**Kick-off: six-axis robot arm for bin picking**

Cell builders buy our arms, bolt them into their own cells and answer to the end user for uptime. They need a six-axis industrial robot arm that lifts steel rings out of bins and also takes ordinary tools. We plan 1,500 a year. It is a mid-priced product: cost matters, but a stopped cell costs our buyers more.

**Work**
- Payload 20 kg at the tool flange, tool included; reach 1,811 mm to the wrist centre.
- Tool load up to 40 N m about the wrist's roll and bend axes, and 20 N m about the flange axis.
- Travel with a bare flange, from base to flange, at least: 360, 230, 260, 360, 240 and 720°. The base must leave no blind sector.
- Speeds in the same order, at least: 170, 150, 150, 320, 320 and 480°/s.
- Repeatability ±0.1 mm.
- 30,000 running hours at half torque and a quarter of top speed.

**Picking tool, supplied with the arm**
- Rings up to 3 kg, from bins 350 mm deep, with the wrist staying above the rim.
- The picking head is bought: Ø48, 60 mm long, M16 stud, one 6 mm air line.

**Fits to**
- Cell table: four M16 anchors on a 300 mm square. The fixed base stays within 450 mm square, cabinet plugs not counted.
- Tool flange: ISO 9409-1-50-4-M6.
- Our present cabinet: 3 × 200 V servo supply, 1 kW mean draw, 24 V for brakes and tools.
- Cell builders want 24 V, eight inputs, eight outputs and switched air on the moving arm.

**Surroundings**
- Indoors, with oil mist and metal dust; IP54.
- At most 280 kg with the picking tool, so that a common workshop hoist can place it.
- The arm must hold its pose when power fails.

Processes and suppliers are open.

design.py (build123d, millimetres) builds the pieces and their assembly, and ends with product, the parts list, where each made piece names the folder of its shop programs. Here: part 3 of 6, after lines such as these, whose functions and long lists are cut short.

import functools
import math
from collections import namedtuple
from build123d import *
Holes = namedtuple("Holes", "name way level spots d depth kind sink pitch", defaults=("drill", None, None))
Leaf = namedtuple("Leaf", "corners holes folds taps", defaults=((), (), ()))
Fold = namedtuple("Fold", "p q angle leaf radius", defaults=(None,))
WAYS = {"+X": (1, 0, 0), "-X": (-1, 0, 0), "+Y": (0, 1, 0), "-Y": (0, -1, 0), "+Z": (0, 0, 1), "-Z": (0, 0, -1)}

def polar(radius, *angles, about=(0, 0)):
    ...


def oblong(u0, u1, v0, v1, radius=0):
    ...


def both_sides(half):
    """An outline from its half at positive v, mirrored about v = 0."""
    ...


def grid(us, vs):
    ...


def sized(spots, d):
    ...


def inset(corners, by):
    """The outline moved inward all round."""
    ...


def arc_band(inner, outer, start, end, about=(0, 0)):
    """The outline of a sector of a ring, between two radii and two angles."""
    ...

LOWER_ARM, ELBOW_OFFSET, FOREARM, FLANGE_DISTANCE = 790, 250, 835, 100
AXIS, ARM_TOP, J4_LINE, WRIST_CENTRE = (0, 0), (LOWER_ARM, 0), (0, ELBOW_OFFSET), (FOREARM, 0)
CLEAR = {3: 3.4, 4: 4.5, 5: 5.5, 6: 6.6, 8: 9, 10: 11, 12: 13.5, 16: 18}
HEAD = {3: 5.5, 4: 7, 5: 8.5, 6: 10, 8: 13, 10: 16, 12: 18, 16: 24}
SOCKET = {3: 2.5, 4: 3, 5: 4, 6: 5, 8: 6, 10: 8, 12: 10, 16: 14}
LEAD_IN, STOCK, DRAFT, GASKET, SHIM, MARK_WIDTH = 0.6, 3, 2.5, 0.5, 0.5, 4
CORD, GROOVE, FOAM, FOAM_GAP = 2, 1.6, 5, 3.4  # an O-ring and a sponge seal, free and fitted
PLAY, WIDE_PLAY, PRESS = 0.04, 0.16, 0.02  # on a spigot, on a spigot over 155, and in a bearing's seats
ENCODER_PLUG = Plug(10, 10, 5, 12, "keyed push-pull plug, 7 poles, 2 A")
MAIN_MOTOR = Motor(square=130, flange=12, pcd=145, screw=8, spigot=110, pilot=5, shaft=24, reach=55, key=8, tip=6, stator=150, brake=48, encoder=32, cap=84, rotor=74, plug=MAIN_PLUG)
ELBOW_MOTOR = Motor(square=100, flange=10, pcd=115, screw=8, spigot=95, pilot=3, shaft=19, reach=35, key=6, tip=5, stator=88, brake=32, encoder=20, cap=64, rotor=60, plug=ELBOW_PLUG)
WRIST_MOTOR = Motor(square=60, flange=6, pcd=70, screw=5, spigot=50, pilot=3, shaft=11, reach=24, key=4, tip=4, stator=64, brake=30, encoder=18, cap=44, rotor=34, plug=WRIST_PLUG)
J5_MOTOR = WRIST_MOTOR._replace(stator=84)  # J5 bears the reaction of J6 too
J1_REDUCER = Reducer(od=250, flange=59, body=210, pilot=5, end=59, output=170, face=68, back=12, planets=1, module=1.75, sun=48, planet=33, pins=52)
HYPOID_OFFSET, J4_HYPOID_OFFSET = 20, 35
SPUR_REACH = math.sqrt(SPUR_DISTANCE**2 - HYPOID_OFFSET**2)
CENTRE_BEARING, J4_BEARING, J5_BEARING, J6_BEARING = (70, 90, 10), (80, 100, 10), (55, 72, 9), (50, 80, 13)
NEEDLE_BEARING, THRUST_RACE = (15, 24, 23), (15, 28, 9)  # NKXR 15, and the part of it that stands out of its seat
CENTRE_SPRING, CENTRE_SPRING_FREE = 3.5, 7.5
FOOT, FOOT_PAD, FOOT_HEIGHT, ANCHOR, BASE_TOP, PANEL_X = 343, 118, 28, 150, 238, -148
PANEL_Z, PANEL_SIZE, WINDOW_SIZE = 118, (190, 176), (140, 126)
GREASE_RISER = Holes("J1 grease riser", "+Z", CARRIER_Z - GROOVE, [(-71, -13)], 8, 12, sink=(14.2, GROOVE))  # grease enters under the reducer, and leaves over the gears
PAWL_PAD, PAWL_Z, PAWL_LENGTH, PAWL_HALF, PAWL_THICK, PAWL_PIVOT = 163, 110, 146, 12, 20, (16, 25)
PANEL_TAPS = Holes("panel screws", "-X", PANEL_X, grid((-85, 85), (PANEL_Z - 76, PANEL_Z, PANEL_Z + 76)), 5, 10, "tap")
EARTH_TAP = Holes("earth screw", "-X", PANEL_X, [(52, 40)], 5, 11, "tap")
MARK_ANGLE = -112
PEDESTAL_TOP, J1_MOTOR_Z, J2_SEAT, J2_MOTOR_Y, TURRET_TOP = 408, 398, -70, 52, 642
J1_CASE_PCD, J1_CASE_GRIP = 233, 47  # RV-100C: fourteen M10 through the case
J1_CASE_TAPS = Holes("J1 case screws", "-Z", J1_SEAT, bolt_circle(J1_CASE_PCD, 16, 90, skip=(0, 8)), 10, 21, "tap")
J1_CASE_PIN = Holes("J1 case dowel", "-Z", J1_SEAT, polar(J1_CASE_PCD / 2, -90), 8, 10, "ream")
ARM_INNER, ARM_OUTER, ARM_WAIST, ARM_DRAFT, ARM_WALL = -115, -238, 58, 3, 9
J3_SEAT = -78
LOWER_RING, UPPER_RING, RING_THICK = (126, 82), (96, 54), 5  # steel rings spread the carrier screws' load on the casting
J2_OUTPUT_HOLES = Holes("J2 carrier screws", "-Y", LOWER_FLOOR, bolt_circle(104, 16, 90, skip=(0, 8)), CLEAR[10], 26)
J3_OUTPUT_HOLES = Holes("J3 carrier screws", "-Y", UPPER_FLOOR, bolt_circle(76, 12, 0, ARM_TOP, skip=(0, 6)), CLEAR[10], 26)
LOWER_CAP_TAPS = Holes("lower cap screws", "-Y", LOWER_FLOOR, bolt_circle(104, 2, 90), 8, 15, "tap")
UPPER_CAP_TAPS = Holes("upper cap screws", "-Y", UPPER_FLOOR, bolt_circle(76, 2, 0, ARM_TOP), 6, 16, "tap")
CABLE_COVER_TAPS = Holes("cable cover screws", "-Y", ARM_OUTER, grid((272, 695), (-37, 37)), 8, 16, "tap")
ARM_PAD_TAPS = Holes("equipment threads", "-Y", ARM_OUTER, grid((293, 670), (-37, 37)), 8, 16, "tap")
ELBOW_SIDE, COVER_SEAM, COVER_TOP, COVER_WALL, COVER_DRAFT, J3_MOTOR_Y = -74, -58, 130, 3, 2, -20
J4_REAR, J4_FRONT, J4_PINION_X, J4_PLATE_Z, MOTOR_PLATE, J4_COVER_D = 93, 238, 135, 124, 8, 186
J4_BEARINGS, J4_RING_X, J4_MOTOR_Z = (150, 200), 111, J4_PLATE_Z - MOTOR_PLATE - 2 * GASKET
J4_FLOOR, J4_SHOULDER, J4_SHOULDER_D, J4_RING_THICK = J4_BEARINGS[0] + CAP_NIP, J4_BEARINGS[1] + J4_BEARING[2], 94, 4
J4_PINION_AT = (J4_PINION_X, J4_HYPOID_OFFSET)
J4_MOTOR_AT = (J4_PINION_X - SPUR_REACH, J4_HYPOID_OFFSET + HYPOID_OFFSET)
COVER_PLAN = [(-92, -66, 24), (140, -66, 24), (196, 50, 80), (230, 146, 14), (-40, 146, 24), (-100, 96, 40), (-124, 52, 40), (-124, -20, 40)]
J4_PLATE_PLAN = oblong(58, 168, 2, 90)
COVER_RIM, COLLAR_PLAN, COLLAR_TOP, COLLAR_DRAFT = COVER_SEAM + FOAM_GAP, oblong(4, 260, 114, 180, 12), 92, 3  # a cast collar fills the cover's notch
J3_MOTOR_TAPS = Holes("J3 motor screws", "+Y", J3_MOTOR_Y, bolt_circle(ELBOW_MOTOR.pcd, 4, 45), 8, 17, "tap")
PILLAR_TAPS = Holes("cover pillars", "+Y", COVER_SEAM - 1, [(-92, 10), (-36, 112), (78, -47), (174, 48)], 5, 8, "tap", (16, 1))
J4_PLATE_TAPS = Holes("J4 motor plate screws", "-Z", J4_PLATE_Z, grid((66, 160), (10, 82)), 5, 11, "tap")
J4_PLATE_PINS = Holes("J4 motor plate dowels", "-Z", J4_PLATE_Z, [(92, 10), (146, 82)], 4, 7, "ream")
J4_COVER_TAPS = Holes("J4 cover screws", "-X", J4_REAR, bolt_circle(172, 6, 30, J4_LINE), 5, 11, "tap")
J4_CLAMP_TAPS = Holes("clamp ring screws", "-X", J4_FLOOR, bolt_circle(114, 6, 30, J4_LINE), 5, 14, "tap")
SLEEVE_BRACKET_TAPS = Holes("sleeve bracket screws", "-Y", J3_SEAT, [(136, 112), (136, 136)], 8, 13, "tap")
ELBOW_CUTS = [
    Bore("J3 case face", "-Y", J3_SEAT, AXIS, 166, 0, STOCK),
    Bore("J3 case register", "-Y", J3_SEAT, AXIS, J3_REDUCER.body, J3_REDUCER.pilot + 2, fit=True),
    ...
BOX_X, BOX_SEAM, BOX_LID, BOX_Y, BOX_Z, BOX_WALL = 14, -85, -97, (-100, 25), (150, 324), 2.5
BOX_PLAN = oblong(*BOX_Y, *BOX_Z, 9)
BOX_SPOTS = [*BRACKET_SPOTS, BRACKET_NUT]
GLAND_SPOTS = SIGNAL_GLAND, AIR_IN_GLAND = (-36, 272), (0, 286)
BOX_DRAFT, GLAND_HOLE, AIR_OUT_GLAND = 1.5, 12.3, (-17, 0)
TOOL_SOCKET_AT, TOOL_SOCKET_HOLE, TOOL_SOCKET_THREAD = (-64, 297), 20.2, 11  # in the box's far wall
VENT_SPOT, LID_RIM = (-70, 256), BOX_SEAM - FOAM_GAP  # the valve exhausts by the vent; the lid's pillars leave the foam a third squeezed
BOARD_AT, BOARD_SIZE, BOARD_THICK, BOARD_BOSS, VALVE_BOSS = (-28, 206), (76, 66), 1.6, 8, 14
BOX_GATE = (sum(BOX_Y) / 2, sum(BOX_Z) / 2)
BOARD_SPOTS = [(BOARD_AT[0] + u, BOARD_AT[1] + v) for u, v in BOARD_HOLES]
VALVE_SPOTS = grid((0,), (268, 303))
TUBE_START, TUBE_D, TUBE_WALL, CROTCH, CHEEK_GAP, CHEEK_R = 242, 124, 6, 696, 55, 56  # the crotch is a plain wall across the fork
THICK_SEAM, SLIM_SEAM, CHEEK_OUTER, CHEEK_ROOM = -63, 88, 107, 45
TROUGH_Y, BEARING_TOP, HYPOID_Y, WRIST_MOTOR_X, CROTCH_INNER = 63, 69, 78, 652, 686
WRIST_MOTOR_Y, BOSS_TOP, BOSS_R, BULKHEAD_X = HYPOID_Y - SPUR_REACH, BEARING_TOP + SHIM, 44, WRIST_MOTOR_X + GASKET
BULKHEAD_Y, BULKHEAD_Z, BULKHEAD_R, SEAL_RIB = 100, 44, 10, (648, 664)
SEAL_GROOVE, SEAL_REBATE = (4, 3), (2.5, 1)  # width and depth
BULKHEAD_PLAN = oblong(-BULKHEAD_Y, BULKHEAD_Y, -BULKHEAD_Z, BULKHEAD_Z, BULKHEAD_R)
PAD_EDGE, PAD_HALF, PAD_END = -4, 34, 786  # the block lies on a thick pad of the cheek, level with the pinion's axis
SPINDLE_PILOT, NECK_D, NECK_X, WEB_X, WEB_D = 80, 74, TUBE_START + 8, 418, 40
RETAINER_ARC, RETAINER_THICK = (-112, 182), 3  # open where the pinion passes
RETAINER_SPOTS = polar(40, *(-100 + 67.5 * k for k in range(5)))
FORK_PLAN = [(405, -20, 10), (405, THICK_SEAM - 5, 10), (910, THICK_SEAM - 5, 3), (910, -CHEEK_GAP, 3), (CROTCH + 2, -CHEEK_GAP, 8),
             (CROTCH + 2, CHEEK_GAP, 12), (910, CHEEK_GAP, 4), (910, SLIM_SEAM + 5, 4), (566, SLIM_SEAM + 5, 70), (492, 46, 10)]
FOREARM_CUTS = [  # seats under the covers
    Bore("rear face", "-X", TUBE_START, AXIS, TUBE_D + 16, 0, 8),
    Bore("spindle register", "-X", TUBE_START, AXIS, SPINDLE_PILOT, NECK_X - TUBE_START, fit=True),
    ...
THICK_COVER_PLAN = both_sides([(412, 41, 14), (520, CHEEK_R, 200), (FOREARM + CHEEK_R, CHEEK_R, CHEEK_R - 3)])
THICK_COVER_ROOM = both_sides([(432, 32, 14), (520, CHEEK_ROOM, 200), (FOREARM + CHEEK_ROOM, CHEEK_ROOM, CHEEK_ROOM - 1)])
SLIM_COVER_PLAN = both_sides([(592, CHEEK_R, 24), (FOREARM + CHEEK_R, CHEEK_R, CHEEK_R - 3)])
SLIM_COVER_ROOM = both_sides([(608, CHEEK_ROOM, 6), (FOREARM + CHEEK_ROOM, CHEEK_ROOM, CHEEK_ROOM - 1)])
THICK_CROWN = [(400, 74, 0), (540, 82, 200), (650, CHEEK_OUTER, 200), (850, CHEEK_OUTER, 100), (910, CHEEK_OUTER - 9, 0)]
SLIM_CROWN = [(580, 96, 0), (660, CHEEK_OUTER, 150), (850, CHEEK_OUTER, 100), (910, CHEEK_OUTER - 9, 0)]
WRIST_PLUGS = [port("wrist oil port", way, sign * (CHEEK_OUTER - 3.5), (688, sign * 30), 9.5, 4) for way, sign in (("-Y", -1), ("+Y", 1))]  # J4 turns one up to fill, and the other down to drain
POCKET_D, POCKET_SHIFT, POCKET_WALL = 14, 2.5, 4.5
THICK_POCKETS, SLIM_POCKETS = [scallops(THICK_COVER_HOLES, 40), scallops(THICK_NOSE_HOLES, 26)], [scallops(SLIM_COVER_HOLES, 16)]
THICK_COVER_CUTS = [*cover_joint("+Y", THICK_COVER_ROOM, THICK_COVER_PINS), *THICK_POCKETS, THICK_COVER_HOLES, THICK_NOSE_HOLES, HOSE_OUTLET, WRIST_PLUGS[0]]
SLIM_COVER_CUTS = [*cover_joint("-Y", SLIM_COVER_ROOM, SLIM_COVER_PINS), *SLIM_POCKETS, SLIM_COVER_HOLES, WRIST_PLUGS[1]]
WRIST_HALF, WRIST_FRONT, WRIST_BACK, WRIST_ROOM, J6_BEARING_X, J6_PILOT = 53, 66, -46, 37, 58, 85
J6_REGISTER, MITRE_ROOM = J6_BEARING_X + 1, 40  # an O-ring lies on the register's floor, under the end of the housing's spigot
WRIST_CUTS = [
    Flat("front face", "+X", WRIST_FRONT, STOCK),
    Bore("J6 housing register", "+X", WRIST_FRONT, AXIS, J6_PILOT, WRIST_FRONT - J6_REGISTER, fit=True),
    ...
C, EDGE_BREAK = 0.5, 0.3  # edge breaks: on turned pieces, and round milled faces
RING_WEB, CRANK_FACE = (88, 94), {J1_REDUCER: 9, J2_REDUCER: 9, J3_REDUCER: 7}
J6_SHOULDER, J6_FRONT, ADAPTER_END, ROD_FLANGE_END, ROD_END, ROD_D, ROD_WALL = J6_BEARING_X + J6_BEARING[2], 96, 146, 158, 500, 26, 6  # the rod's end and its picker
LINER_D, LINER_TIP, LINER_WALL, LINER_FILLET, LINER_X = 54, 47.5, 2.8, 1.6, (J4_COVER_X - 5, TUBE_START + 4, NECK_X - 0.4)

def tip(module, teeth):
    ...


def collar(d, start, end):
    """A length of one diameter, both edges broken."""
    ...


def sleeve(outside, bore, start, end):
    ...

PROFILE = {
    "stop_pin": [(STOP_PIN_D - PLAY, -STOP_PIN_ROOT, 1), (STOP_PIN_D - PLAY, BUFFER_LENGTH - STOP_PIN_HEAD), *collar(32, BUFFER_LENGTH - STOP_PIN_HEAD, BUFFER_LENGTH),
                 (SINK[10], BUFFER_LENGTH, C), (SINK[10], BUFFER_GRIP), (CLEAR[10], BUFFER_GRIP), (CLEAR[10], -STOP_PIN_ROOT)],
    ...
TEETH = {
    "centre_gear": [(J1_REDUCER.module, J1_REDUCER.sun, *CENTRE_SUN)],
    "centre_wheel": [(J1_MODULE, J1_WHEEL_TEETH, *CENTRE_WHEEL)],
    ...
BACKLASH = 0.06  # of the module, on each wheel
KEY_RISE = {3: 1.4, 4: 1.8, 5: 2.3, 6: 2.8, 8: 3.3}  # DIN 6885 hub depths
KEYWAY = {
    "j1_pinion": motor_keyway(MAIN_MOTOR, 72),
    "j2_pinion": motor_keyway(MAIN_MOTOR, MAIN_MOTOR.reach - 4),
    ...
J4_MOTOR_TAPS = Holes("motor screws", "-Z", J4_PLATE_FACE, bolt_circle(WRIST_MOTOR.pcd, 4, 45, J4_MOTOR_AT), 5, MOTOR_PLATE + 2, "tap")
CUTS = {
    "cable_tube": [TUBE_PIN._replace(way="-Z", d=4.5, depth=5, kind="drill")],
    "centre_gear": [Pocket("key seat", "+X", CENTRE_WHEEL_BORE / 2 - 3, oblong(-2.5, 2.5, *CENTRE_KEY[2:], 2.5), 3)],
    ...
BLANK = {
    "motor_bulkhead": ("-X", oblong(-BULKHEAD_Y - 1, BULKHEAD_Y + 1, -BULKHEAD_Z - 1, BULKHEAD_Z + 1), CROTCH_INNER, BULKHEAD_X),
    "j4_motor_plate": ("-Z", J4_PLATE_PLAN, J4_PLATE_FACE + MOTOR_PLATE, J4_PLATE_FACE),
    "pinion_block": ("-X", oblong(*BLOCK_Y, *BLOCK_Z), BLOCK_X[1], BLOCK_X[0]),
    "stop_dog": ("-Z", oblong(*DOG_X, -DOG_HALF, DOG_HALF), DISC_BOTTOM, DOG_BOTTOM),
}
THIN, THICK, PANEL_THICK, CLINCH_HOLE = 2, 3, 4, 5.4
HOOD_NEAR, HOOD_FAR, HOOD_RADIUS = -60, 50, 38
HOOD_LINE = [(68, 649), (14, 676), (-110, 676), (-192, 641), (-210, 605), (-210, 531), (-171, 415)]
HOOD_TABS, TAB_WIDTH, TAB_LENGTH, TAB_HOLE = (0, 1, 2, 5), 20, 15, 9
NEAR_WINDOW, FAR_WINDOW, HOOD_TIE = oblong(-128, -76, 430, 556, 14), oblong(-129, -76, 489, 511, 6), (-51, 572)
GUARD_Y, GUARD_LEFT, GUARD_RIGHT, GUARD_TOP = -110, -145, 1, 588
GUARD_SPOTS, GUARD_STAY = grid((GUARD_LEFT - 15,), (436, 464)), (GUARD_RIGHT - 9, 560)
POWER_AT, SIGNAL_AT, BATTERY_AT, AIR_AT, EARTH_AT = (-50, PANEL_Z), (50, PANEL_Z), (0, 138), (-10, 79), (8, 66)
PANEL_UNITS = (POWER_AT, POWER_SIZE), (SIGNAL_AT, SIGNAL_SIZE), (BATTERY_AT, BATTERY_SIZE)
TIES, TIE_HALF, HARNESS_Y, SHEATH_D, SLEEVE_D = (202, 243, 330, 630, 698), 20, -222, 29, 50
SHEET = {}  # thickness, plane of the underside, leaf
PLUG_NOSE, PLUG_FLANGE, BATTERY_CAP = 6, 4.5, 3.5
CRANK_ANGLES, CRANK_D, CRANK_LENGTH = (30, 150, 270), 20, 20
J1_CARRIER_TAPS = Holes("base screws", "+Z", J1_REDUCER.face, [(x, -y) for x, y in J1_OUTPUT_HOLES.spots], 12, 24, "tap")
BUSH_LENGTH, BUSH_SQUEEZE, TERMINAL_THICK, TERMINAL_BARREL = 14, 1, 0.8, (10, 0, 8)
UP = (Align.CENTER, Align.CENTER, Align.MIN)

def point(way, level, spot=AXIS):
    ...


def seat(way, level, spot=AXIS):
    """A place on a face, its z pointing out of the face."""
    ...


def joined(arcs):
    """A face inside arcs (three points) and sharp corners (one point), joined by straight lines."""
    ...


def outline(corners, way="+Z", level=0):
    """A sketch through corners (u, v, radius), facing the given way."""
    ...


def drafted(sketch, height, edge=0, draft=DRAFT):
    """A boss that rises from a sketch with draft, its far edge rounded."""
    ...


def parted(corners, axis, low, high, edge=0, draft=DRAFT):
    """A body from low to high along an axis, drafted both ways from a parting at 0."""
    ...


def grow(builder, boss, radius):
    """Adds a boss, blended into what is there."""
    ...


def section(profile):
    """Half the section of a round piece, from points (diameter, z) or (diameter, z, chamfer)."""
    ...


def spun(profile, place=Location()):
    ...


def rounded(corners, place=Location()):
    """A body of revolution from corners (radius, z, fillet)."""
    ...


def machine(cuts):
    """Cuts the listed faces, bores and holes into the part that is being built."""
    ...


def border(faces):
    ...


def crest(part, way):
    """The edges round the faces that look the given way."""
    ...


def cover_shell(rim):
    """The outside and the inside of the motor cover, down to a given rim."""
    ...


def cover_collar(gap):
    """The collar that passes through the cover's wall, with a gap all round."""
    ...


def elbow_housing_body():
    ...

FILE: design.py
@functools.cache
def elbow_housing_cores():
    barrel = spun([(0, J4_REAR - 6), (152, J4_REAR - 6), (152, J4_BEARINGS[0] - STOCK), (93, J4_BEARINGS[0] - STOCK), (93, J4_SHOULDER - STOCK), (88, J4_SHOULDER - STOCK),
                   (88, 219), (120, 219), (120, J4_FRONT + 6), (0, J4_FRONT + 6)], seat("+X", 0, J4_LINE))
    hub = spun([(0, J3_SEAT - 6), (116, J3_SEAT - 6), (114, J3_SEAT + 11), (84, J3_SEAT + 11), (78, J3_MOTOR_Y + 6), (0, J3_MOTOR_Y + 6)], seat("+Y", 0))
    harness_way = Solid.extrude(outline(oblong(174, 209, 110, 176, 12), "+Y", COVER_SEAM + 1), (0, 100, 0))
    return [barrel, hub, harness_way]


def make_elbow_housing():
    with BuildPart() as elbow:
        add(elbow_housing_body())
        add(elbow_housing_cores(), mode=Mode.SUBTRACT)
        machine(ELBOW_CUTS)
    return elbow.part


@functools.cache
def forearm_body():
    with BuildPart() as body:
        add(parted(FORK_PLAN, "Z", -CHEEK_R - 2, CHEEK_R + 2, draft=2))
        extrude(outline(both_sides([(400, 39, 0), (520, CHEEK_R, 200), (FOREARM + CHEEK_R, CHEEK_R, CHEEK_R - 3)]), "+Y", -100), 200, mode=Mode.INTERSECT)
        fillet(border(f for f in body.faces() if abs(f.normal_at().Y) < 1e-6 and (abs(f.center().Z) > 40 or f.center().X > FOREARM)), 3)
        grow(body, rounded([(0, TUBE_START - 6, 0), (TUBE_D / 2, TUBE_START - STOCK, 0), (TUBE_D / 2, 490, 600), (CHEEK_R - 2, 618, 0), (0, 618, 0)], seat("+X", 0)), 8)
        add(spun([(0, 0), (94, 0), (92, 12), (0, 14)], seat("-Y", THICK_SEAM + 3, WRIST_CENTRE)))
        add(parted(oblong(CROTCH_INNER - 2, FOREARM, THICK_SEAM + 3, -HYPOID_Y - 4, 3), "Z", -BOSS_R - STOCK, STOCK - PAD_EDGE, draft=2))
    return body.part


@functools.cache
def forearm_cores():
    with BuildPart() as core:
        room = [(436, -84, 0), (CROTCH_INNER - 2, -84, 0), (CROTCH_INNER - 2, 74, 0), (900, 74, 0), (900, 104, 0), (614, 104, 0), (614, 80, 0), (556, 80, 12), (500, 46, 20), (436, 30, 0)]
        extrude(outline(room, "+Z", -CHEEK_R), 2 * CHEEK_R)
        high = CHEEK_ROOM + 0.5
        rib = [(SEAL_RIB[0] - 3, high, 0), *((x, BULKHEAD_Z - 2, 0) for x in SEAL_RIB), (SEAL_RIB[1] + 2, high, 0)]
        extrude(outline(both_sides([(438, 32, 14), (520, high, 200), *rib, (CROTCH_INNER - 6, high, 0), (710, 41, 0), (FOREARM + 41, 41, 39)]), "+Y", -110), 220, mode=Mode.INTERSECT)
        extrude(outline(oblong(CROTCH_INNER - 2, PAD_END + STOCK, PAD_EDGE - STOCK, CHEEK_R), "-Y", HYPOID_Y + STOCK), 10, mode=Mode.SUBTRACT)
        bore = TUBE_D / 2 - TUBE_WALL
        web = [(bore, WEB_X + 3, 4), (WEB_D / 2 + 6, WEB_X + 3, 0), (WEB_D / 2 + 4, WEB_X, 0), (WEB_D / 2, WEB_X, 0)]
        web += [(r, 2 * WEB_X + BUSH_LENGTH - x, corner) for r, x, corner in web[::-1]]
        add(rounded([(0, TUBE_START - 10, 0), (NECK_D / 2, TUBE_START - 10, 0), (NECK_D / 2, TUBE_START + 22, 0), (bore, TUBE_START + 26, 8), *web, (bore, 480, 100), (42, 552, 0), (0, 552, 0)], seat("+X", 0)))
    return [core.part]


def make_forearm():
    with BuildPart() as forearm:
        add(forearm_body())
        add(forearm_cores(), mode=Mode.SUBTRACT)
        machine(FOREARM_CUTS)
    return forearm.part


def crowned(plan, crown, way, level, sink, edge):
    """A drafted body on a cheek, under the cover's crown line."""
    sign = WAYS[way][1]
    with BuildPart(mode=Mode.PRIVATE) as body:
        extrude(outline(plan, way, level), 56, taper=1.5)
        extrude(outline([(x, sign * (y - sink), r) for x, y, r in crown] + [(crown[-1][0], 0, 0), (crown[0][0], 0, 0)], "+Z", -70), 140, mode=Mode.INTERSECT)
        fillet(crest(body.part, way), edge)
    return body.part


def cover_room(plan, crown, level, plug, pockets):
    """The inside of a cheek cover, less the rib for the bulkhead's saddle and the bosses for the oil plug and behind the screw pockets."""
    way, inward, top = plug.way, {"+Y": "-Y", "-Y": "+Y"}[plug.way], math.copysign(CHEEK_OUTER, level)
    rib = drafted(outline(oblong(*SEAL_RIB, -CHEEK_R, CHEEK_R), inward, top), 50, 0, 1.5)
    opening = drafted(outline(oblong(SEAL_RIB[0] - 20, SEAL_RIB[1] + 20, 1.5 - BULKHEAD_Z, BULKHEAD_Z - 1.5, 12), way, level), BULKHEAD_Y - 2 - abs(level), 8, 1.5)
    boss = rounded([(0, 0, 0), (11, 0, 0), (10, 10.5, 2), (0, 10.5, 0)], seat(inward, top, *plug.spots))
    backs, r = [], POCKET_D / 2 + POCKET_WALL
    for holes in pockets:
        height = abs(top - holes.level) + POCKET_WALL - 0.5
        backs += [rounded([(0, 0, 0), (r + 0.03 * height, 0, 0), (r, height, 1), (0, height, 0)], seat(inward, top, spot)) for spot in holes.spots if not SEAL_RIB[0] < spot[0] < SEAL_RIB[1]]
    return crowned(plan, crown, way, level, 4.5, 2) - [rib - opening, boss, *backs]


@functools.cache
def thick_cheek_cover_body():
    return crowned(THICK_COVER_PLAN, THICK_CROWN, "-Y", THICK_SEAM + 1.5, 0, 8) - cover_room(THICK_COVER_ROOM, THICK_CROWN, THICK_SEAM + 2, WRIST_PLUGS[0], THICK_POCKETS)


def make_thick_cheek_cover():
    with BuildPart() as cover:
        add(thick_cheek_cover_body())
        machine(THICK_COVER_CUTS)
    return cover.part


@functools.cache
def slim_cheek_cover_body():
    return crowned(SLIM_COVER_PLAN, SLIM_CROWN, "+Y", SLIM_SEAM - 1.5, 0, 7) - cover_room(SLIM_COVER_ROOM, SLIM_CROWN, SLIM_SEAM - 2, WRIST_PLUGS[1], SLIM_POCKETS)


def make_slim_cheek_cover():
    with BuildPart() as cover:
        add(slim_cheek_cover_body())
        machine(SLIM_COVER_CUTS)
    return cover.part


def octagon(half_y, half_z, corner, radius):
    return both_sides([(-half_y, half_z - corner, radius), (corner - half_y, half_z, radius), (half_y - corner, half_z, radius), (half_y, half_z - corner, radius)])


@functools.cache
def wrist_body_body():
    rows = [(WRIST_FRONT + STOCK, 57, 56, 8), (WRIST_BACK, 54.5, 52, 26)]
    with BuildPart() as body:
        loft([outline(octagon(*row, 12), "+X", x) for x, *row in rows], ruled=True)
        fillet(crest(body.part, "-X"), 9)
    return body.part

@functools.cache
def wrist_body_cores():
    with BuildPart() as core:
        add(rounded([(0, WRIST_BACK + 10, 0), (WRIST_ROOM - 0.5, WRIST_BACK + 10, 10), (WRIST_ROOM, WRIST_FRONT + 6, 0), (WRIST_ROOM - 3, WRIST_FRONT + 46, 0), (0, WRIST_FRONT + 46, 0)], seat("+X", 0)))
        add(rounded([(0, -4, 0), (WRIST_ROOM + 0.5, -4, 3), (WRIST_ROOM + 0.5, MITRE_ROOM, 8), (0, MITRE_ROOM, 0)], seat("+Y", 0)))
    return [core.part]


def make_wrist_body():
    with BuildPart() as wrist:
        add(wrist_body_body())
        add(wrist_body_cores(), mode=Mode.SUBTRACT)
        machine(WRIST_CUTS)
    return wrist.part


# ================================================================ mouldings
def motor_cover_shapes():
    """The outside, and the room inside with the notch that fits round the elbow's collar."""
    outside, inside = cover_shell(COVER_RIM)
    return outside, inside + [cover_collar(FOAM_GAP) & outside, *pins("+Y", COVER_TOP, sized(PILLAR_TAPS.spots, 6), COVER_WALL)]


def pins(way, level, holes, depth):
    """Core pins that run through a wall of that depth, under its outer face."""
    return [spun([(0, 0), (d, 0), (d + 0.04 * (depth + 1), -depth - 1), (0, -depth - 1)], seat(way, level, (u, v))) for u, v, d in holes]


def moulding(outside, room):
    with BuildPart() as shell:
        add(outside)
        add(room, mode=Mode.SUBTRACT)
    return shell.part


def make_motor_cover():
    return moulding(*motor_cover_shapes())


def valve_box_shapes():
    depth, floor = BOX_X - BOX_SEAM, BOX_X - BOX_WALL
    room = drafted(outline(inset(BOX_PLAN, BOX_WALL), "+X", BOX_SEAM), depth - BOX_WALL, 1.5, BOX_DRAFT)
    for height, spots in ((BOARD_BOSS, BOARD_SPOTS), (VALVE_BOSS, VALVE_SPOTS)):
        room -= [spun([(0, -1), (6.4, -1), (5.8, height), (2.4, height), (2.1, 0), (0, 0)], seat("-X", floor, spot)) for spot in spots]
    room += pins("+X", BOX_X, sized(BOX_SPOTS, CLEAR[5]) + sized([*GLAND_SPOTS, VENT_SPOT], GLAND_HOLE), BOX_WALL)
    return drafted(outline(BOX_PLAN, "+X", BOX_SEAM), depth, 4, BOX_DRAFT), room


def box_wall(way, spot):
    """A place on the drafted outside of one of the box's walls."""
    slope = math.tan(math.radians(BOX_DRAFT))
    level = {"+Y": BOX_Y, "+Z": BOX_Z}[way][1] - (spot[0] - BOX_SEAM) * slope
    return Plane(point(way, level, spot), Vector(1, 0, 0) - Vector(WAYS[way]) * slope, Vector(WAYS[way]) + Vector(slope, 0, 0)).location


def box_wall_holes():
    return [(box_wall("+Z", AIR_OUT_GLAND), GLAND_HOLE), (box_wall("+Y", TOOL_SOCKET_AT), TOOL_SOCKET_HOLE)]


def make_valve_box():
    with BuildPart() as box:
        add(moulding(*valve_box_shapes()))
        for place, d in box_wall_holes():
            with Locations(place):
                Hole(d / 2, BOX_WALL + 1)
    return box.part


def box_lid_shapes():
    depth = LID_RIM - BOX_LID
    room = drafted(outline(inset(BOX_PLAN, BOX_WALL), "-X", LID_RIM), depth - BOX_WALL, 1.5, BOX_DRAFT)
    return drafted(outline(BOX_PLAN, "-X", LID_RIM), depth, 4, BOX_DRAFT), room + pins("-X", BOX_LID, sized(BOX_SPOTS, CLEAR[5]), BOX_WALL)


def make_box_lid():
    return moulding(*box_lid_shapes())


def j4_liner_shapes():
    """Its collar is shut in between the spindle and the forearm"""
    (start, collar_start, end), nose, neck, rim = LINER_X, LINER_TIP / 2, (LINER_D - 0.4) / 2, (SPINDLE_PILOT - 1) / 2
    outside = rounded([(0, start), (nose, start), (neck, collar_start, LINER_FILLET), (rim - 0.1, collar_start), (rim, end), (0, end)])
    return outside, rounded([(0, start), (nose - LINER_WALL, start), (neck - LINER_WALL + 0.05, end, LINER_FILLET + LINER_WALL), (rim, end), (rim, end + 1), (0, end + 1)])


def make_j4_liner():
    return moulding(*j4_liner_shapes())


# ================================================================ sheet outlines
def hood_run(k):
    """Start, direction and length of one face of the hood, and the angle to the next."""
    a, b, *rest = (Vector(*p) for p in HOOD_LINE[k:k + 3])
    return a, (b - a).normalized(), (b - a).length, (b - a).get_angle(rest[0] - b) if rest else 0


def hood_leaf(k=0):
    width, (_, _, length, angle) = HOOD_FAR - HOOD_NEAR, hood_run(k)
    before, after = (HOOD_RADIUS * math.tan(math.radians(a / 2)) for a in (k and hood_run(k - 1)[3], angle))
    end, edge = length - before - after, 2 * THIN + TAB_HOLE
    holes = sized(grid((edge, width - edge), (length / 2 - before,)), 5) if k in HOOD_TABS else ()
    return Leaf(oblong(0, width, 0, end), holes, [Fold((width, end), (0, end), angle, hood_leaf(k + 1), HOOD_RADIUS - THIN)] if angle else ())


def side_plate_leaf(angle, holes):
    rim = inset(sized(HOOD_LINE, HOOD_RADIUS), THIN + 0.5)[1:-1]
    foot = [(-82, PEDESTAL_TOP + 2 * THIN), (-30, PEDESTAL_TOP + 2 * THIN)]
    corners = [*rim, (-168.5, 416, 2), (foot[0][0], 416), *foot, (foot[1][0], 416), (17, 416, 2), (17, 468, 10), (30, 490, 10), (45, 620, 10), (61, 649.5, 1)]
    folds = [Fold(*foot, angle, Leaf([(0, 0), (52, 0), (52, 26, 3), (0, 26, 3)], sized(grid((12, 38), (16,)), 7)))]
    for k in HOOD_TABS:
        start, way, length, _ = hood_run(k)
        middle = start + way * (length / 2) + Vector(-way.Y, way.X) * (3 * THIN)
        tab = Leaf([(0, 0), (TAB_WIDTH, 0), (TAB_WIDTH, TAB_LENGTH, 2), (0, TAB_LENGTH, 2)], [(TAB_WIDTH / 2, TAB_HOLE, CLINCH_HOLE)])
        folds.append(Fold(tuple(middle - way * (TAB_WIDTH / 2))[:2], tuple(middle + way * (TAB_WIDTH / 2))[:2], angle, tab))
    return Leaf(corners, holes, folds)


def flap(p, q, angle, length, holes=(), folds=()):
    return Fold(p, q, angle, Leaf(oblong(0, math.dist(p, q), 0, length), holes, folds))


def flange_leaf(centre, width, corner, bore, taps):
    """A gasket round a register."""
    (u, v), half = centre, width / 2
    return Leaf(oblong(u - half, u + half, v - half, v + half, corner), [(u, v, bore + 0.4), *sized(taps.spots, CLEAR[taps.d])])


def ring_leaf(outside, bore, holes):
    return Leaf(oblong(-outside / 2, outside / 2, -outside / 2, outside / 2, outside / 2), [(*AXIS, bore), *holes])


def about(holes, centre):
    return [(u - centre[0], v - centre[1]) for u, v in holes.spots]


def unit_screws(size):
    return grid((-16, 16), (-size[1] / 2, size[1] / 2))


def cheek_window(room):
    """The inner edge of a cover's bead, which runs out onto the rib to join the bulkhead's."""
    *rear, front = room[len(room) // 2:][::-1]
    return both_sides([*rear, (SEAL_RIB[0] - 2, CHEEK_ROOM, 0), *((x, BULKHEAD_Z, 0) for x in SEAL_RIB), (SEAL_RIB[1] + 2, CHEEK_ROOM, 0), front])


def guard_leaf():
    depth = HOOD_NEAR - GUARD_Y
    foot = flap((-22, depth - 4 * THIN), (-78, depth - 4 * THIN), 90, 16, sized([(z - 422, 9) for _, z in GUARD_SPOTS], 5.5))
    leg = Leaf([(0, 0), (22, 0), (22, depth - 5 * THIN, 2), (-22, depth - 5 * THIN), foot.p, foot.q, (-78, 4, 3), (0, 4)], (), [foot])
    right, top = [(GUARD_RIGHT, 428), (GUARD_RIGHT, GUARD_TOP - 3)], [(GUARD_RIGHT - 3, GUARD_TOP), (-118, GUARD_TOP)]
    slant, left = [(-121, GUARD_TOP - 3), (GUARD_LEFT + 6, 534)], [(GUARD_LEFT, 522), (GUARD_LEFT, 500)]
    stay = flap((math.dist(*right), depth - 4 * THIN), (12, depth - 4 * THIN), -90, 15, [(right[1][1] - 12 - GUARD_STAY[1], 9, CLINCH_HOLE)])
    corners = [*right, *top, *slant, *left, (-96, 500, 3), (-73, 461, 3), (-73, 428, 3)]
    return Leaf(corners, (), [flap(*right, -90, depth - 4 * THIN, folds=[stay]), flap(*top, -72, depth - 1.5), flap(*slant, -90, depth - 5), Fold(*left, -90, leg)])


PANEL_PLAN = oblong(-PANEL_SIZE[0] / 2, PANEL_SIZE[0] / 2, PANEL_Z - PANEL_SIZE[1] / 2, PANEL_Z + PANEL_SIZE[1] / 2, 6)
PANEL_PLAN[1:1] = [(EARTH_TAP.spots[0][0] + u, PANEL_PLAN[0][1] + v, 3) for u, v in ((-8, 0), (-8, 18), (16, 18), (16, 0))]  # a notch for the base's earth screw
PANEL_WINDOW = oblong(-WINDOW_SIZE[0] / 2, WINDOW_SIZE[0] / 2, PANEL_Z - WINDOW_SIZE[1] / 2, PANEL_Z + WINDOW_SIZE[1] / 2, 14)
PANEL_FACE = PANEL_X - GASKET - PANEL_THICK
PLUG_TAPS = Holes("connector screws", "-X", PANEL_FACE, [(y + u, z + v) for (y, z), size in PANEL_UNITS for u, v in unit_screws(size)], 4, PANEL_THICK, "tap")
SHEET["connector_panel"] = PANEL_THICK, Plane.YZ.offset(PANEL_FACE), Leaf(
    PANEL_PLAN, [*sized(PANEL_TAPS.spots, 6), (*AIR_AT, 14.3), (*EARTH_AT, CLEAR[5]), *(oblong(y - 17.5, y + 17.5, z - size[0] / 2, z + size[0] / 2, 3) for (y, z), size in PANEL_UNITS)], (), sized(PLUG_TAPS.spots, 4))
SHEET["panel_gasket"] = GASKET, Plane.YZ.offset(PANEL_X - GASKET), Leaf(PANEL_PLAN, [*sized(PANEL_TAPS.spots, 6), PANEL_WINDOW])
SHEET["turret_hood"] = THIN, Plane((HOOD_LINE[0][0], HOOD_FAR, HOOD_LINE[0][1]), (0, -1, 0), (-hood_run(0)[1].Y, 0, hood_run(0)[1].X)), hood_leaf()
SHEET["near_side_plate"] = THIN, Plane.XZ.offset(-HOOD_NEAR - THIN), side_plate_leaf(
    -90, [NEAR_WINDOW, *sized([*GUARD_SPOTS, GUARD_STAY], 5.5), *sized(polar(TIE_HALF, -90, 90, about=HOOD_TIE), 5.2)])
SHEET["far_side_plate"] = THIN, Plane.XZ.offset(-HOOD_FAR), side_plate_leaf(90, [FAR_WINDOW])
SHEET["cable_guard"] = THIN, Plane.XZ.offset(-GUARD_Y - THIN), guard_leaf()
SHEET["arm_cable_cover"] = THICK, Plane.XZ.offset(-ARM_OUTER), Leaf(
    both_sides([(186, 20, 4), (165, 20, 3), (165, 48, 10), (748, 48, 4), (748, 22, 3), (716, 22, 4)]),
    [*sized(CABLE_COVER_TAPS.spots, CLEAR[8]), *sized(ARM_PAD_TAPS.spots, 11), *sized(grid(TIES, (-TIE_HALF, TIE_HALF)), 5.2), *sized(grid((178, 726), (-40, -29, 29, 40)), 4.5)])
SHEET["sleeve_bracket"] = THICK, Plane.XZ.offset(-J3_SEAT), Leaf(
    [(118, 30, 3), (148, 56), (148, 149), (122, 149, 3)], sized(SLEEVE_BRACKET_TAPS.spots, CLEAR[8]), [flap((148, 56), (148, 149), 90, 18, sized(grid((12, 30), (11,)), 5))])
SHEET["zero_mark_plate"] = THICK, Plane.XY.offset(BASE_TOP).rotated((0, 0, MARK_ANGLE)), Leaf(
    [(130, -18, 2), (145, -18), (145, 18), (130, 18, 2)], sized(polar(137, -3, 3), CLEAR[4]), [flap((145, -18), (145, 18), 90, 44, [oblong(18 - MARK_WIDTH / 2, 18 + MARK_WIDTH / 2, 28, 40, 1.4)])])
BRACKET_WEB = Leaf(oblong(0, 120, 0, 119), (), [flap((120, 119), (0, 119), 90, 96)])
SHEET["box_bracket"] = THICK, Plane.YZ.offset(BOX_X), Leaf(
    [(BOX_Y[0] + 6, 154, 8), (23, 154), (23, 274), (17, 274), (17, BOX_Z[1] - 4, 8), (BOX_Y[0] + 6, BOX_Z[1] - 4, 8)],
    sized(BOX_SPOTS, CLEAR[5]) + sized([*GLAND_SPOTS, VENT_SPOT, BOX_GATE], GLAND_HOLE), [Fold((23, 154), (23, 274), -90, BRACKET_WEB)])
# flat steel pieces under caps and covers, and the pawl of the J1 stop
SHEET["lower_pressure_ring"] = RING_THICK, Plane.XY, ring_leaf(*LOWER_RING, sized(J2_OUTPUT_HOLES.spots, CLEAR[10]) + sized(LOWER_CAP_TAPS.spots, CLEAR[8]))
SHEET["upper_pressure_ring"] = RING_THICK, Plane.XY, ring_leaf(*UPPER_RING, sized(about(J3_OUTPUT_HOLES, ARM_TOP), CLEAR[10]) + sized(about(UPPER_CAP_TAPS, ARM_TOP), CLEAR[6]))
SHEET["j4_clamp_ring"] = J4_RING_THICK, Plane.XY, ring_leaf(128, J4_SHOULDER_D, sized(about(J4_CLAMP_TAPS, J4_LINE), CLEAR[5]))
SHEET["j5_retainer"] = RETAINER_THICK, Plane.XZ.offset(-BOSS_TOP - RETAINER_THICK), Leaf(arc_band(33, BOSS_R, *RETAINER_ARC), sized(RETAINER_SPOTS, CLEAR[4]))
SHEET["stop_pawl"] = PAWL_THICK, Plane.XY, Leaf(both_sides([(-22, 22, 20), (16, 22, 20), (50, PAWL_HALF, 40), (PAWL_LENGTH + PAWL_HALF, PAWL_HALF, PAWL_HALF)]), [(*AXIS, PAWL_PIVOT[0] + 0.4)])
# gaskets of the gear chambers and the valve box
SPUR_SLANT = -math.degrees(math.atan2(HYPOID_OFFSET, SPUR_REACH))
SPUR_WINDOW = sized(polar(40, SPUR_SLANT - 45, SPUR_SLANT + 45, about=J4_PINION_AT), 27) + sized(polar(36, SPUR_SLANT + 135, SPUR_SLANT + 225, about=J4_MOTOR_AT), 25)
SHEET["elbow_motor_gasket"] = GASKET, Plane.XZ.offset(-J3_MOTOR_Y - GASKET), flange_leaf(AXIS, 104, 10, ELBOW_MOTOR.spigot, J3_MOTOR_TAPS)
SHEET["j4_plate_gasket"] = GASKET, Plane.XY.offset(J4_PLATE_Z - GASKET), Leaf([(x, y, 2) for x, y, _ in J4_PLATE_PLAN], [SPUR_WINDOW, *sized(J4_PLATE_TAPS.spots + J4_PLATE_PINS.spots, CLEAR[5])])
SHEET["wrist_motor_gasket"] = GASKET, Plane.XY, flange_leaf(AXIS, 62, 5, WRIST_MOTOR.spigot, J4_MOTOR_TAPS._replace(spots=about(J4_MOTOR_TAPS, J4_MOTOR_AT)))
SHEET["j4_cover_gasket"] = GASKET, Plane.YZ.offset(J4_REAR - GASKET), flange_leaf(J4_LINE, 185, 92, 158, J4_COVER_TAPS)
SHEET["lid_gasket"] = FOAM, Plane.YZ.offset((BOX_SEAM + LID_RIM - FOAM) / 2), Leaf(BOX_PLAN, [inset(BOX_PLAN, 5.5)])


# ================================================================ turned, hobbed and milled pieces
def gear_outline(module, teeth, level=0, thinned=BACKLASH):
    """Involute teeth of 20 degrees, one of them centred on x."""
    pitch, pressure = module * teeth / 2, math.radians(20)
    base, root, top = pitch * math.cos(pressure), pitch - 1.25 * module, pitch + module

    def half_angle(r):
        roll = math.acos(min(base / r, 1))
        return math.degrees((math.pi / 2 - thinned) / teeth + math.tan(pressure) - pressure - math.tan(roll) + roll)

    foot, arcs = max(base, root), []
    flank = [(foot, (foot + pitch) / 2, pitch), (pitch, (pitch + top) / 2, top + 0.1)]
    for k in range(teeth):
        def at(r, side):
            return point("+Z", level, polar(r, 360 * k / teeth + side * half_angle(r))[0])
        rising = [(root,)] * (foot > root + 0.01) + (flank if teeth < 30 else [(foot, pitch, top + 0.1)])
        arcs += [[at(r, -1) for r in run] for run in rising] + [[at(r, 1) for r in run[::-1]] for run in rising[::-1]]
    return joined(arcs)


def turned_piece(name):
    with BuildPart() as piece:
        revolve(section(PROFILE[name]), Axis.Z)
        for module, teeth, start, end in TEETH.get(name, ()):
            gaps = Face(Wire.make_circle(tip(module, teeth) / 2 + 1, Plane.XY.offset(start))) - gear_outline(module, teeth, start)
            extrude(gaps, end - start, (0, 0, 1), mode=Mode.SUBTRACT)
        if name in KEYWAY:
            width, depth, start, end = KEYWAY[name]
            extrude(outline(oblong(0, depth, -width / 2, width / 2), "+Z", start), end - start, mode=Mode.SUBTRACT)
        machine(CUTS.get(name, ()))
    return piece.part


def milled_piece(name):
    way, corners, underside, top = BLANK[name]
    with BuildPart() as piece:
        extrude(outline(corners, way, underside), abs(top - underside))
        machine(CUTS[name])
    return piece.part


def tube(outside, bore, start, end):
    with BuildPart() as length:
        with BuildSketch(Plane.XY.offset(start)):
            Circle(outside / 2)
            Circle(bore / 2, mode=Mode.SUBTRACT)
        extrude(amount=end - start)
    return length.part


def make_tool_rod():
    with BuildPart() as rod:
        add(tube(ROD_D, ROD_D - 2 * ROD_WALL, ADAPTER_END + 3, ROD_END))
        with Locations((0, 0, ROD_END)):
            Hole(8, 20)  # M16 for the picker
    return rod.part


def make_cable_tube():
    return turned_piece("cable_tube")


def make_clamp_tube():
    return turned_piece("clamp_tube")


def make_stop_pin():
    return turned_piece("stop_pin")


def make_centre_gear():
    return turned_piece("centre_gear")


def make_centre_wheel():
    return turned_piece("centre_wheel")


def make_j1_pinion():
    return turned_piece("j1_pinion")


def make_j2_pinion():
    return turned_piece("j2_pinion")


def make_j3_pinion():
    return turned_piece("j3_pinion")


def make_wrist_motor_pinion():
    return turned_piece("wrist_motor_pinion")


def make_wrist_spur_wheel():
    return turned_piece("wrist_spur_wheel")


def make_j4_bearing_cap():
    return turned_piece("j4_bearing_cap")


def make_lower_hub_cap():
    return turned_piece("lower_hub_cap")


def make_upper_hub_cap():
    return turned_piece("upper_hub_cap")


def make_j4_spindle():
    return turned_piece("j4_spindle")


def make_j4_preload_sleeve():
    return turned_piece("j4_preload_sleeve")


def make_j4_outer_spacer():
    return turned_piece("j4_outer_spacer")


def make_j4_inner_spacer():
    return turned_piece("j4_inner_spacer")


def make_j4_cover():
    return turned_piece("j4_cover")


def make_j5_trunnion():
    return turned_piece("j5_trunnion")


def make_j6_trunnion():
    return turned_piece("j6_trunnion")


def make_mitre_sleeve():
    return turned_piece("mitre_sleeve")


def make_j6_cross_shaft():
    return turned_piece("j6_cross_shaft")


def make_tool_flange():
    return turned_piece("tool_flange")


def make_j6_clamp_disc():
    return turned_piece("j6_clamp_disc")


def make_j6_housing():
    return turned_piece("j6_housing")


def make_tool_adapter():
    return turned_piece("tool_adapter")


def make_rod_flange():
    return turned_piece("rod_flange")


def make_motor_bulkhead():
    return milled_piece("motor_bulkhead")


def make_j4_motor_plate():
    return milled_piece("j4_motor_plate")


def make_pinion_block():
    return milled_piece("pinion_block")


def make_stop_dog():
    return milled_piece("stop_dog")


# ================================================================ sheet pieces
def hinge_line(fold):
    """The place of a fold on its leaf: x along the bend, y leading out of the leaf."""
    return Plane((*fold.q, 0), Vector(*fold.p) - Vector(*fold.q), (0, 0, 1)).location


def bend_centre(fold, thickness):
    """The height of a bend's axis over the underside of its leaf."""
    radius = fold.radius or thickness
    return thickness + radius if fold.angle > 0 else -radius


def folded(place, fold, thickness):
    """The place of the leaf that a fold carries."""
    centre = bend_centre(fold, thickness)
    return place * hinge_line(fold) * Pos(0, 0, centre) * Rot(fold.angle, 0, 0) * Pos(0, 0, -centre)


def leaf_sketch(leaf, tapped=True):
    with BuildSketch(mode=Mode.PRIVATE) as sketch:
        add(outline(leaf.corners))
        for hole in [*leaf.holes, *(leaf.taps if tapped else ())]:
            if isinstance(hole, list):
                add(outline(hole), mode=Mode.SUBTRACT)
            else:
                with Locations(hole[:2]):
                    Circle(hole[2] / 2, mode=Mode.SUBTRACT)
        for fold in leaf.folds:
            if fold.p not in leaf.corners:
                width = math.dist(fold.p, fold.q)
                relief = [(-2, -2, 0.9), (0, -2, 0.9), (0, 0), (width, 0), (width, -2, 0.9), (width + 2, -2, 0.9), (width + 2, 12), (-2, 12)]
                add(outline(relief).moved(hinge_line(fold)), mode=Mode.SUBTRACT)
    return sketch.sketch


def sheet_piece(name):
    thickness, plane, first = SHEET[name]
    leaves = [(first, plane.location)]
    with BuildPart() as piece:
        for leaf, place in leaves:
            extrude(leaf_sketch(leaf).moved(place), thickness, place.z_axis.direction)
            for fold in leaf.folds:
                edge, centre = place * hinge_line(fold), bend_centre(fold, thickness)
                bend_axis = Axis((edge * Pos(0, 0, centre)).position, edge.x_axis.direction * math.copysign(1, fold.angle))
                revolve(outline(oblong(0, math.dist(fold.p, fold.q), 0, thickness), "+Y").moved(edge), bend_axis, abs(fold.angle))
                leaves.append((fold.leaf, folded(place, fold, thickness)))
    return piece.part


def make_connector_panel():
    return sheet_piece("connector_panel")


def make_panel_gasket():
    return sheet_piece("panel_gasket")


def make_turret_hood():
    return sheet_piece("turret_hood")


def make_near_side_plate():
    return sheet_piece("near_side_plate")


def make_far_side_plate():
    return sheet_piece("far_side_plate")


def make_cable_guard():
    return sheet_piece("cable_guard")


def make_arm_cable_cover():
    return sheet_piece("arm_cable_cover")


def make_sleeve_bracket():
    return sheet_piece("sleeve_bracket")


def make_zero_mark_plate():
    return sheet_piece("zero_mark_plate")


def make_box_bracket():
    return sheet_piece("box_bracket")


def make_lower_pressure_ring():
    return sheet_piece("lower_pressure_ring")


def make_upper_pressure_ring():
    return sheet_piece("upper_pressure_ring")


def make_j4_clamp_ring():
    return sheet_piece("j4_clamp_ring")


def make_j5_retainer():
    return sheet_piece("j5_retainer")


def make_stop_pawl():
    return sheet_piece("stop_pawl")


def make_elbow_motor_gasket():
    return sheet_piece("elbow_motor_gasket")


def make_j4_plate_gasket():
    return sheet_piece("j4_plate_gasket")


def make_wrist_motor_gasket():
    return sheet_piece("wrist_motor_gasket")


def make_j4_cover_gasket():
    return sheet_piece("j4_cover_gasket")


def make_lid_gasket():
    return sheet_piece("lid_gasket")


# ================================================================ bought parts
def round_part(profile, *cuts):
    with BuildPart() as part:
        revolve(section(profile), Axis.Z)
        machine(cuts)
    return part.part


def socketed(profile, flats, top, depth):
    with BuildPart() as screw:
        revolve(section(profile), Axis.Z)
        with BuildSketch(Plane.XY.offset(top)):
            RegularPolygon(flats / 2, 6, major_radius=False)
        extrude(amount=-depth, mode=Mode.SUBTRACT)
    return screw.part


@functools.cache
def cap_screw(d, length):
    return socketed([(0, -length), (d, -length, min(0.12 * d, 0.6)), (d, 0), (HEAD[d], 0), (HEAD[d], d, d / 10), (0, d)], SOCKET[d], d, 0.55 * d)


@functools.cache
def button_screw(length):
    """ISO 7380 M4."""
    with BuildPart() as screw:
        add(socketed([(0, -length), (4, -length, 0.48), (4, 0), (7.6, 0), (7.6, 2.2), (0, 2.2)], 2.5, 2.2, 1.3))
        add(rounded([(0, -length, 0), (3.8, -length, 0), (3.8, 0.4, 0), (2.9, 1.7, 5), (1.55, 2.2, 0), (0, 2.2, 0)]), mode=Mode.INTERSECT)
    return screw.part


def hexagon_part(flats, height, stud=None, bore=None):
    """A nut, pillar or gland: a hexagon on z = 0, with a stud (d, length) below and a bore (d, depth) from above."""
    with BuildPart() as part:
        with BuildSketch():
            RegularPolygon(flats / 2, 6, major_radius=False)
        extrude(amount=height)
        if stud:
            Cylinder(stud[0] / 2, stud[1], rotation=(180, 0, 0), align=UP)
        if bore:
            with Locations((0, 0, height)):
                Hole(bore[0] / 2, bore[1])
    return part.part


def dowel(d, length):
    return round_part([(0, 0), (d, 0, d / 10), (d, length, d / 10), (0, length)])


def diamond_pin(d, length, play):
    """Its head is relieved along x, so it clocks a joint and leaves the centring to a spigot or a round dowel."""
    step = length / 2 - 0.5
    with BuildPart() as pin:
        revolve(section([(0, 0), (d + PRESS, 0, d / 10), (d + PRESS, step), (d - play, step), (d - play, length, d / 10), (0, length)]), Axis.Z)
        with BuildSketch(Plane.XY.offset(step)):
            Circle(d)
            Polygon((0.375 * d, 0), (0, 0.75 * d), (-0.375 * d, 0), (0, -0.75 * d), mode=Mode.SUBTRACT)
        extrude(amount=length, mode=Mode.SUBTRACT)
    return pin.part


def bearing_ring(size, outer):
    bore, outside, width = size
    race = (bore + outside) / 2 + (0.05 if outer else -0.05)
    balls = [(race, width / 2 - 2), (race + 4, width / 2), (race, width / 2 + 2)] * (size == CENTRE_BEARING)
    profile = sleeve(outside, race, 0, width) if outer else sleeve(race, bore, 0, width)
    return round_part([*profile[:3], *balls[::-1], profile[3]] if outer else [profile[0], *balls, *profile[1:]])


def needle_bearing(outer):
    """z = 0 on the back of the shaft's thrust washer; the needles run on the shaft."""
    (bore, outside, length), (_, flange, height) = NEEDLE_BEARING, THRUST_RACE
    cup = [(flange, 2.8, 0.3), (flange, height), (outside, height), (outside, length, 0.3), (bore + 0.06, length), (bore + 0.06, 2.8)]
    return round_part(cup if outer else sleeve(flange, bore, 0, 2.75))


def make_centre_spring():
    strip, rim = 0.8, CENTRE_BEARING[1] / 2 - 0.5

    def across(angle):
        z = (CENTRE_SPRING + 0.2 - strip) * math.sin(math.radians(2 * angle)) ** 2 - 0.1
        return outline(oblong(rim - 4, rim, z, z + strip), "+Y").outer_wire().moved(Rot(0, 0, angle))

    wave = Solid.make_loft([across(7.5 * k) for k in range(13)])
    with BuildPart() as spring:
        with PolarLocations(0, 4):
            add(wave)
    return spring.part


def make_wrist_sealant():
    """The bulkhead goes in dry. Its side grooves are then injected, beads are laid over its ends and round both cheeks, and the covers go on wet: all cures as one body."""
    with BuildPart() as seal:
        for plan, mode in ((BULKHEAD_PLAN, Mode.ADD), (inset(BULKHEAD_PLAN, SEAL_GROOVE[1]), Mode.SUBTRACT)):
            extrude(outline(plan, "+X", BULKHEAD_X + (MOTOR_PLATE - SEAL_GROOVE[0]) / 2), SEAL_GROOVE[0], mode=mode)
        for room, way, seam in ((THICK_COVER_ROOM, "-Y", THICK_SEAM), (SLIM_COVER_ROOM, "+Y", SLIM_SEAM)):
            extrude(outline(inset(room, -SEAL_REBATE[0]), way, seam) - outline(cheek_window(room), way, seam), SEAL_REBATE[1], WAYS[way])
    return seal.part


def make_cover_seal():
    """A strip along the rim and the notch of the motor cover, drawn at its free height."""
    bite = (FOAM - FOAM_GAP) / 2
    outside, inside = cover_shell(COVER_SEAM - bite)
    with BuildPart() as seal:
        extrude(outline(inset(COVER_PLAN, -5), "+Y", COVER_SEAM - bite), FOAM)
        add(cover_collar(FOAM_GAP + bite))
        add(outside, mode=Mode.INTERSECT)
        add([inside, cover_collar(-bite)], mode=Mode.SUBTRACT)
    return seal.part


def lip_seal(size):
    bore, outside, width = size
    return round_part([(outside, 0, 0.3), (outside, width), (outside - 3, width), (outside - 3, 1.5), (bore + 5, 1.5), (bore + 3, width - 0.5), (bore, width - 0.5), (bore, width - 1.5), (bore + 2, 0)])


def o_ring(bore, cord):
    with BuildPart() as ring:
        Torus((bore + cord) / 2, cord / 2)
    return ring.part


def groove(bore, level, way):
    """The section of a face groove for an O-ring, from its inner edge outward."""
    return [(bore - 0.7, level), (bore - 0.7, level + way * GROOVE), (bore + 2 * CORD + 0.7, level + way * GROOVE), (bore + 2 * CORD + 0.7, level)]


def parallel_key(width, shaft, start, end):
    top = shaft / 2 + KEY_RISE[width] - 0.3
    with BuildPart() as key:
        extrude(outline(oblong(-width / 2, width / 2, start, end, width / 2), "+X", top - width), width)
    return key.part

def motor_sockets(motor):
    """The mouths of the power and the encoder socket; the elbow motor's power socket is angled."""
    end = -motor.stator - motor.brake - motor.encoder
    if motor in (WRIST_MOTOR, J5_MOTOR):
        return seat("-Z", -motor.stator + 8, (0, motor.square / 2 + 6.5)), seat("-Z", end)
    power = seat("+X", 12, (motor.square / 2 + 13.5, -30)) if motor is ELBOW_MOTOR else seat("+Y", motor.square / 2 + 10, (0, -motor.stator + 30))
    return power, seat("+Y", motor.cap / 2 + 6, (0, end + motor.encoder / 2))


def plug_plan(plug, wall=0):
    u, v = plug.width / 2 + wall, plug.height / 2 + wall
    return oblong(-u, u, -v, v, plug.corner + wall)


def plug_nose(plug):
    """One corner is unlike the others, and keys the plug."""
    (u, v, _), *others = plug_plan(plug, -max(1, plug.corner / 8))
    return Solid.extrude(outline([(u, v, min(plug.width, plug.height) / 4), *others], "-Z"), (0, 0, -PLUG_NOSE))


def socket(plug, mouth):
    extrude(outline(plug_plan(plug, 1), "-Z").moved(mouth), min(plug.length + 2, 24))
    add(plug_nose(plug).moved(mouth), mode=Mode.SUBTRACT)


def motor_section(motor, level):
    return outline(octagon(motor.square / 2, motor.square / 2, motor.square * 0.32, 2), "-Z", level)


def motor_stator(motor):
    half = motor.square / 2
    with BuildPart() as stator:
        extrude(outline(oblong(-half, half, -half, half, 5), "-Z"), motor.flange)
        extrude(motor_section(motor, 0), motor.stator)
        add(spun([(0, 0), (motor.spigot - PLAY, 0), (motor.spigot - PLAY, motor.pilot, C), (0, motor.pilot)]))
        neck, gap = motor.shaft + 4.1, motor.rotor + 1
        add(spun([(0, -motor.stator), (neck, -motor.stator), (neck, 8 - motor.stator), (gap, 8 - motor.stator), (gap, -motor.flange - 2), (neck, -motor.flange - 2), (neck, motor.pilot), (0, motor.pilot)]), mode=Mode.SUBTRACT)
        if motor is MAIN_MOTOR:
            add(spun(groove(motor.spigot + 6, 0, -1)), mode=Mode.SUBTRACT)
        if motor is ELBOW_MOTOR:
            add(spun([(0, 0), (20, 0), (20, 8), (0, 8)], seat("+Y", half, (0, motor_sockets(motor)[0].position.Z))))
        socket(motor.plug, motor_sockets(motor)[0])
        with PolarLocations(motor.pcd / 2, 4, 45):
            Hole(CLEAR[motor.screw] / 2, motor.flange)
    return stator.part


def shaft_tap(motor):
    return Holes("pinion screw", "+Z", motor.reach, [AXIS], motor.tip, 3.5 * motor.tip, "tap")


def motor_rotor(motor):
    neck, back = motor.shaft + 4, -motor.stator - motor.brake + 1
    with BuildPart() as rotor:
        revolve(section([(0, back), (neck, back), (neck, 8.1 - motor.stator), (motor.rotor, 8.1 - motor.stator), (motor.rotor, -motor.flange - 2.1), (neck, -motor.flange - 2.1),
                         (neck, motor.pilot + 1), (motor.shaft, motor.pilot + 1), (motor.shaft, motor.reach, C), (0, motor.reach)]), Axis.Z)
        add(parallel_key(motor.key, motor.shaft, motor.pilot + 4, motor.reach - 3))
        machine([shaft_tap(motor)])
    return rotor.part


def motor_brake(motor):
    with BuildPart() as brake:
        extrude(motor_section(motor, -motor.stator), motor.brake)
        with Locations((0, 0, -motor.stator)):
            Hole(motor.shaft / 2 + 2.05, motor.brake)
    return brake.part


def motor_encoder(motor):
    start = -motor.stator - motor.brake
    with BuildPart() as encoder:
        revolve(section([(0, start - motor.encoder), (motor.cap, start - motor.encoder, 3), (motor.cap, start), (0, start)]), Axis.Z)
        socket(ENCODER_PLUG, motor_sockets(motor)[1])
    return encoder.part


def cable_plug(plug):
    with BuildPart() as body:
        extrude(outline(plug_plan(plug)), plug.length)
        add(plug_nose(plug))
    return body.part


def crank_spots(reducer):
    return polar(reducer.module * (reducer.sun + reducer.planet) / 2, *CRANK_ANGLES)


def reducer_case(reducer, holes, centre):
    """z = 0 on the housing's face, z toward the output."""
    race = reducer.output + 10.1
    profile = [(reducer.body - PLAY, -reducer.pilot, 1), (reducer.body - PLAY, 0), *groove(reducer.body + 4, 0, 1), *collar(reducer.od, 0, reducer.flange), (reducer.body, reducer.flange), (reducer.body, reducer.end, 1),
               (reducer.output + 0.4, reducer.end), (reducer.output + 0.4, reducer.end - 5.9), (race, reducer.end - 5.9), (race, reducer.back - 0.1), (race - 8, reducer.back - 0.1), (race - 8, reducer.back - 1.5),
               (reducer.body - 10, reducer.back - 1.5), (reducer.body - 10, -reducer.pilot)]
    return round_part(profile, Holes("case screws", "+Z", reducer.flange, about(holes, centre), CLEAR[holes.d], reducer.flange + 1))


def carrier_taps(reducer, holes, centre):
    return Holes("arm screws", "+Z", reducer.face, about(holes, centre), 10, 19, "tap")


def reducer_carrier(reducer, taps, pin, way):
    profile = [(0, reducer.back + 12), (16, reducer.back + 12), (16, reducer.back), (reducer.output + 10, reducer.back), (reducer.output + 10, reducer.end - 6), (reducer.output - PLAY, reducer.end - 6), (reducer.output - PLAY, reducer.face, 1), (0, reducer.face)]
    return round_part(profile, taps, Holes("dowel", "+Z", reducer.face, pin, 8, 11, "ream"), Holes("grease way", "+Z", reducer.face, way, 8, reducer.face - reducer.back + 1),
                      Holes("cranks", "-Z", reducer.back, crank_spots(reducer), CRANK_D + 0.1, CRANK_LENGTH))


def reducer_crank(reducer):
    with BuildPart() as crank:
        extrude(gear_outline(reducer.module, reducer.planet, reducer.planets), CRANK_FACE[reducer], (0, 0, 1))
        with Locations((0, 0, reducer.planets)):
            Cylinder(CRANK_D / 2, reducer.back - reducer.planets + CRANK_LENGTH - 0.1, align=UP)
    return crank.part


def from_below(holes):
    return [(x, -y) for x, y in holes.spots]


def make_j1_reducer_case():
    r = J1_REDUCER
    return round_part([(208, 0), *groove(212, 0, 1), (r.od - WIDE_PLAY, 0, 1), (r.od - WIDE_PLAY, J1_CASE_GRIP, 1), (r.body, J1_CASE_GRIP), (r.body, r.end, 1), (r.output + 0.4, r.end), (r.output + 0.4, r.end - 4.9),
                       (200.1, r.end - 4.9), (200.1, r.back - 0.1), (192, r.back - 0.1), (192, r.back - 1.5), (208, r.back - 1.5)],
                      Holes("turret screws", "+Z", J1_CASE_GRIP, from_below(J1_CASE_TAPS), CLEAR[10], J1_CASE_GRIP + 1), Holes("dowel", "-Z", 0, from_below(J1_CASE_PIN), 8, 11, "ream"))


def make_j1_reducer_carrier():
    r, floor = J1_REDUCER, J1_REDUCER.back + CENTRE_BEARING[2]
    return round_part([(200, r.back), (200, r.end - 5), (r.output - PLAY, r.end - 5), (r.output - PLAY, r.face, 1), *groove(74, r.face, -1)[::-1], (68, r.face), (68, floor + 1), (83, floor + 1), (83, floor),
                       (CENTRE_BEARING[1], floor), (CENTRE_BEARING[1], r.back, C)],
                      J1_CARRIER_TAPS, Holes("grease way", "+Z", r.face, from_below(GREASE_RISER), GREASE_RISER.d, r.face - r.back + 1),
                      Holes("cranks", "-Z", r.back, crank_spots(r), CRANK_D + 0.1, CRANK_LENGTH))
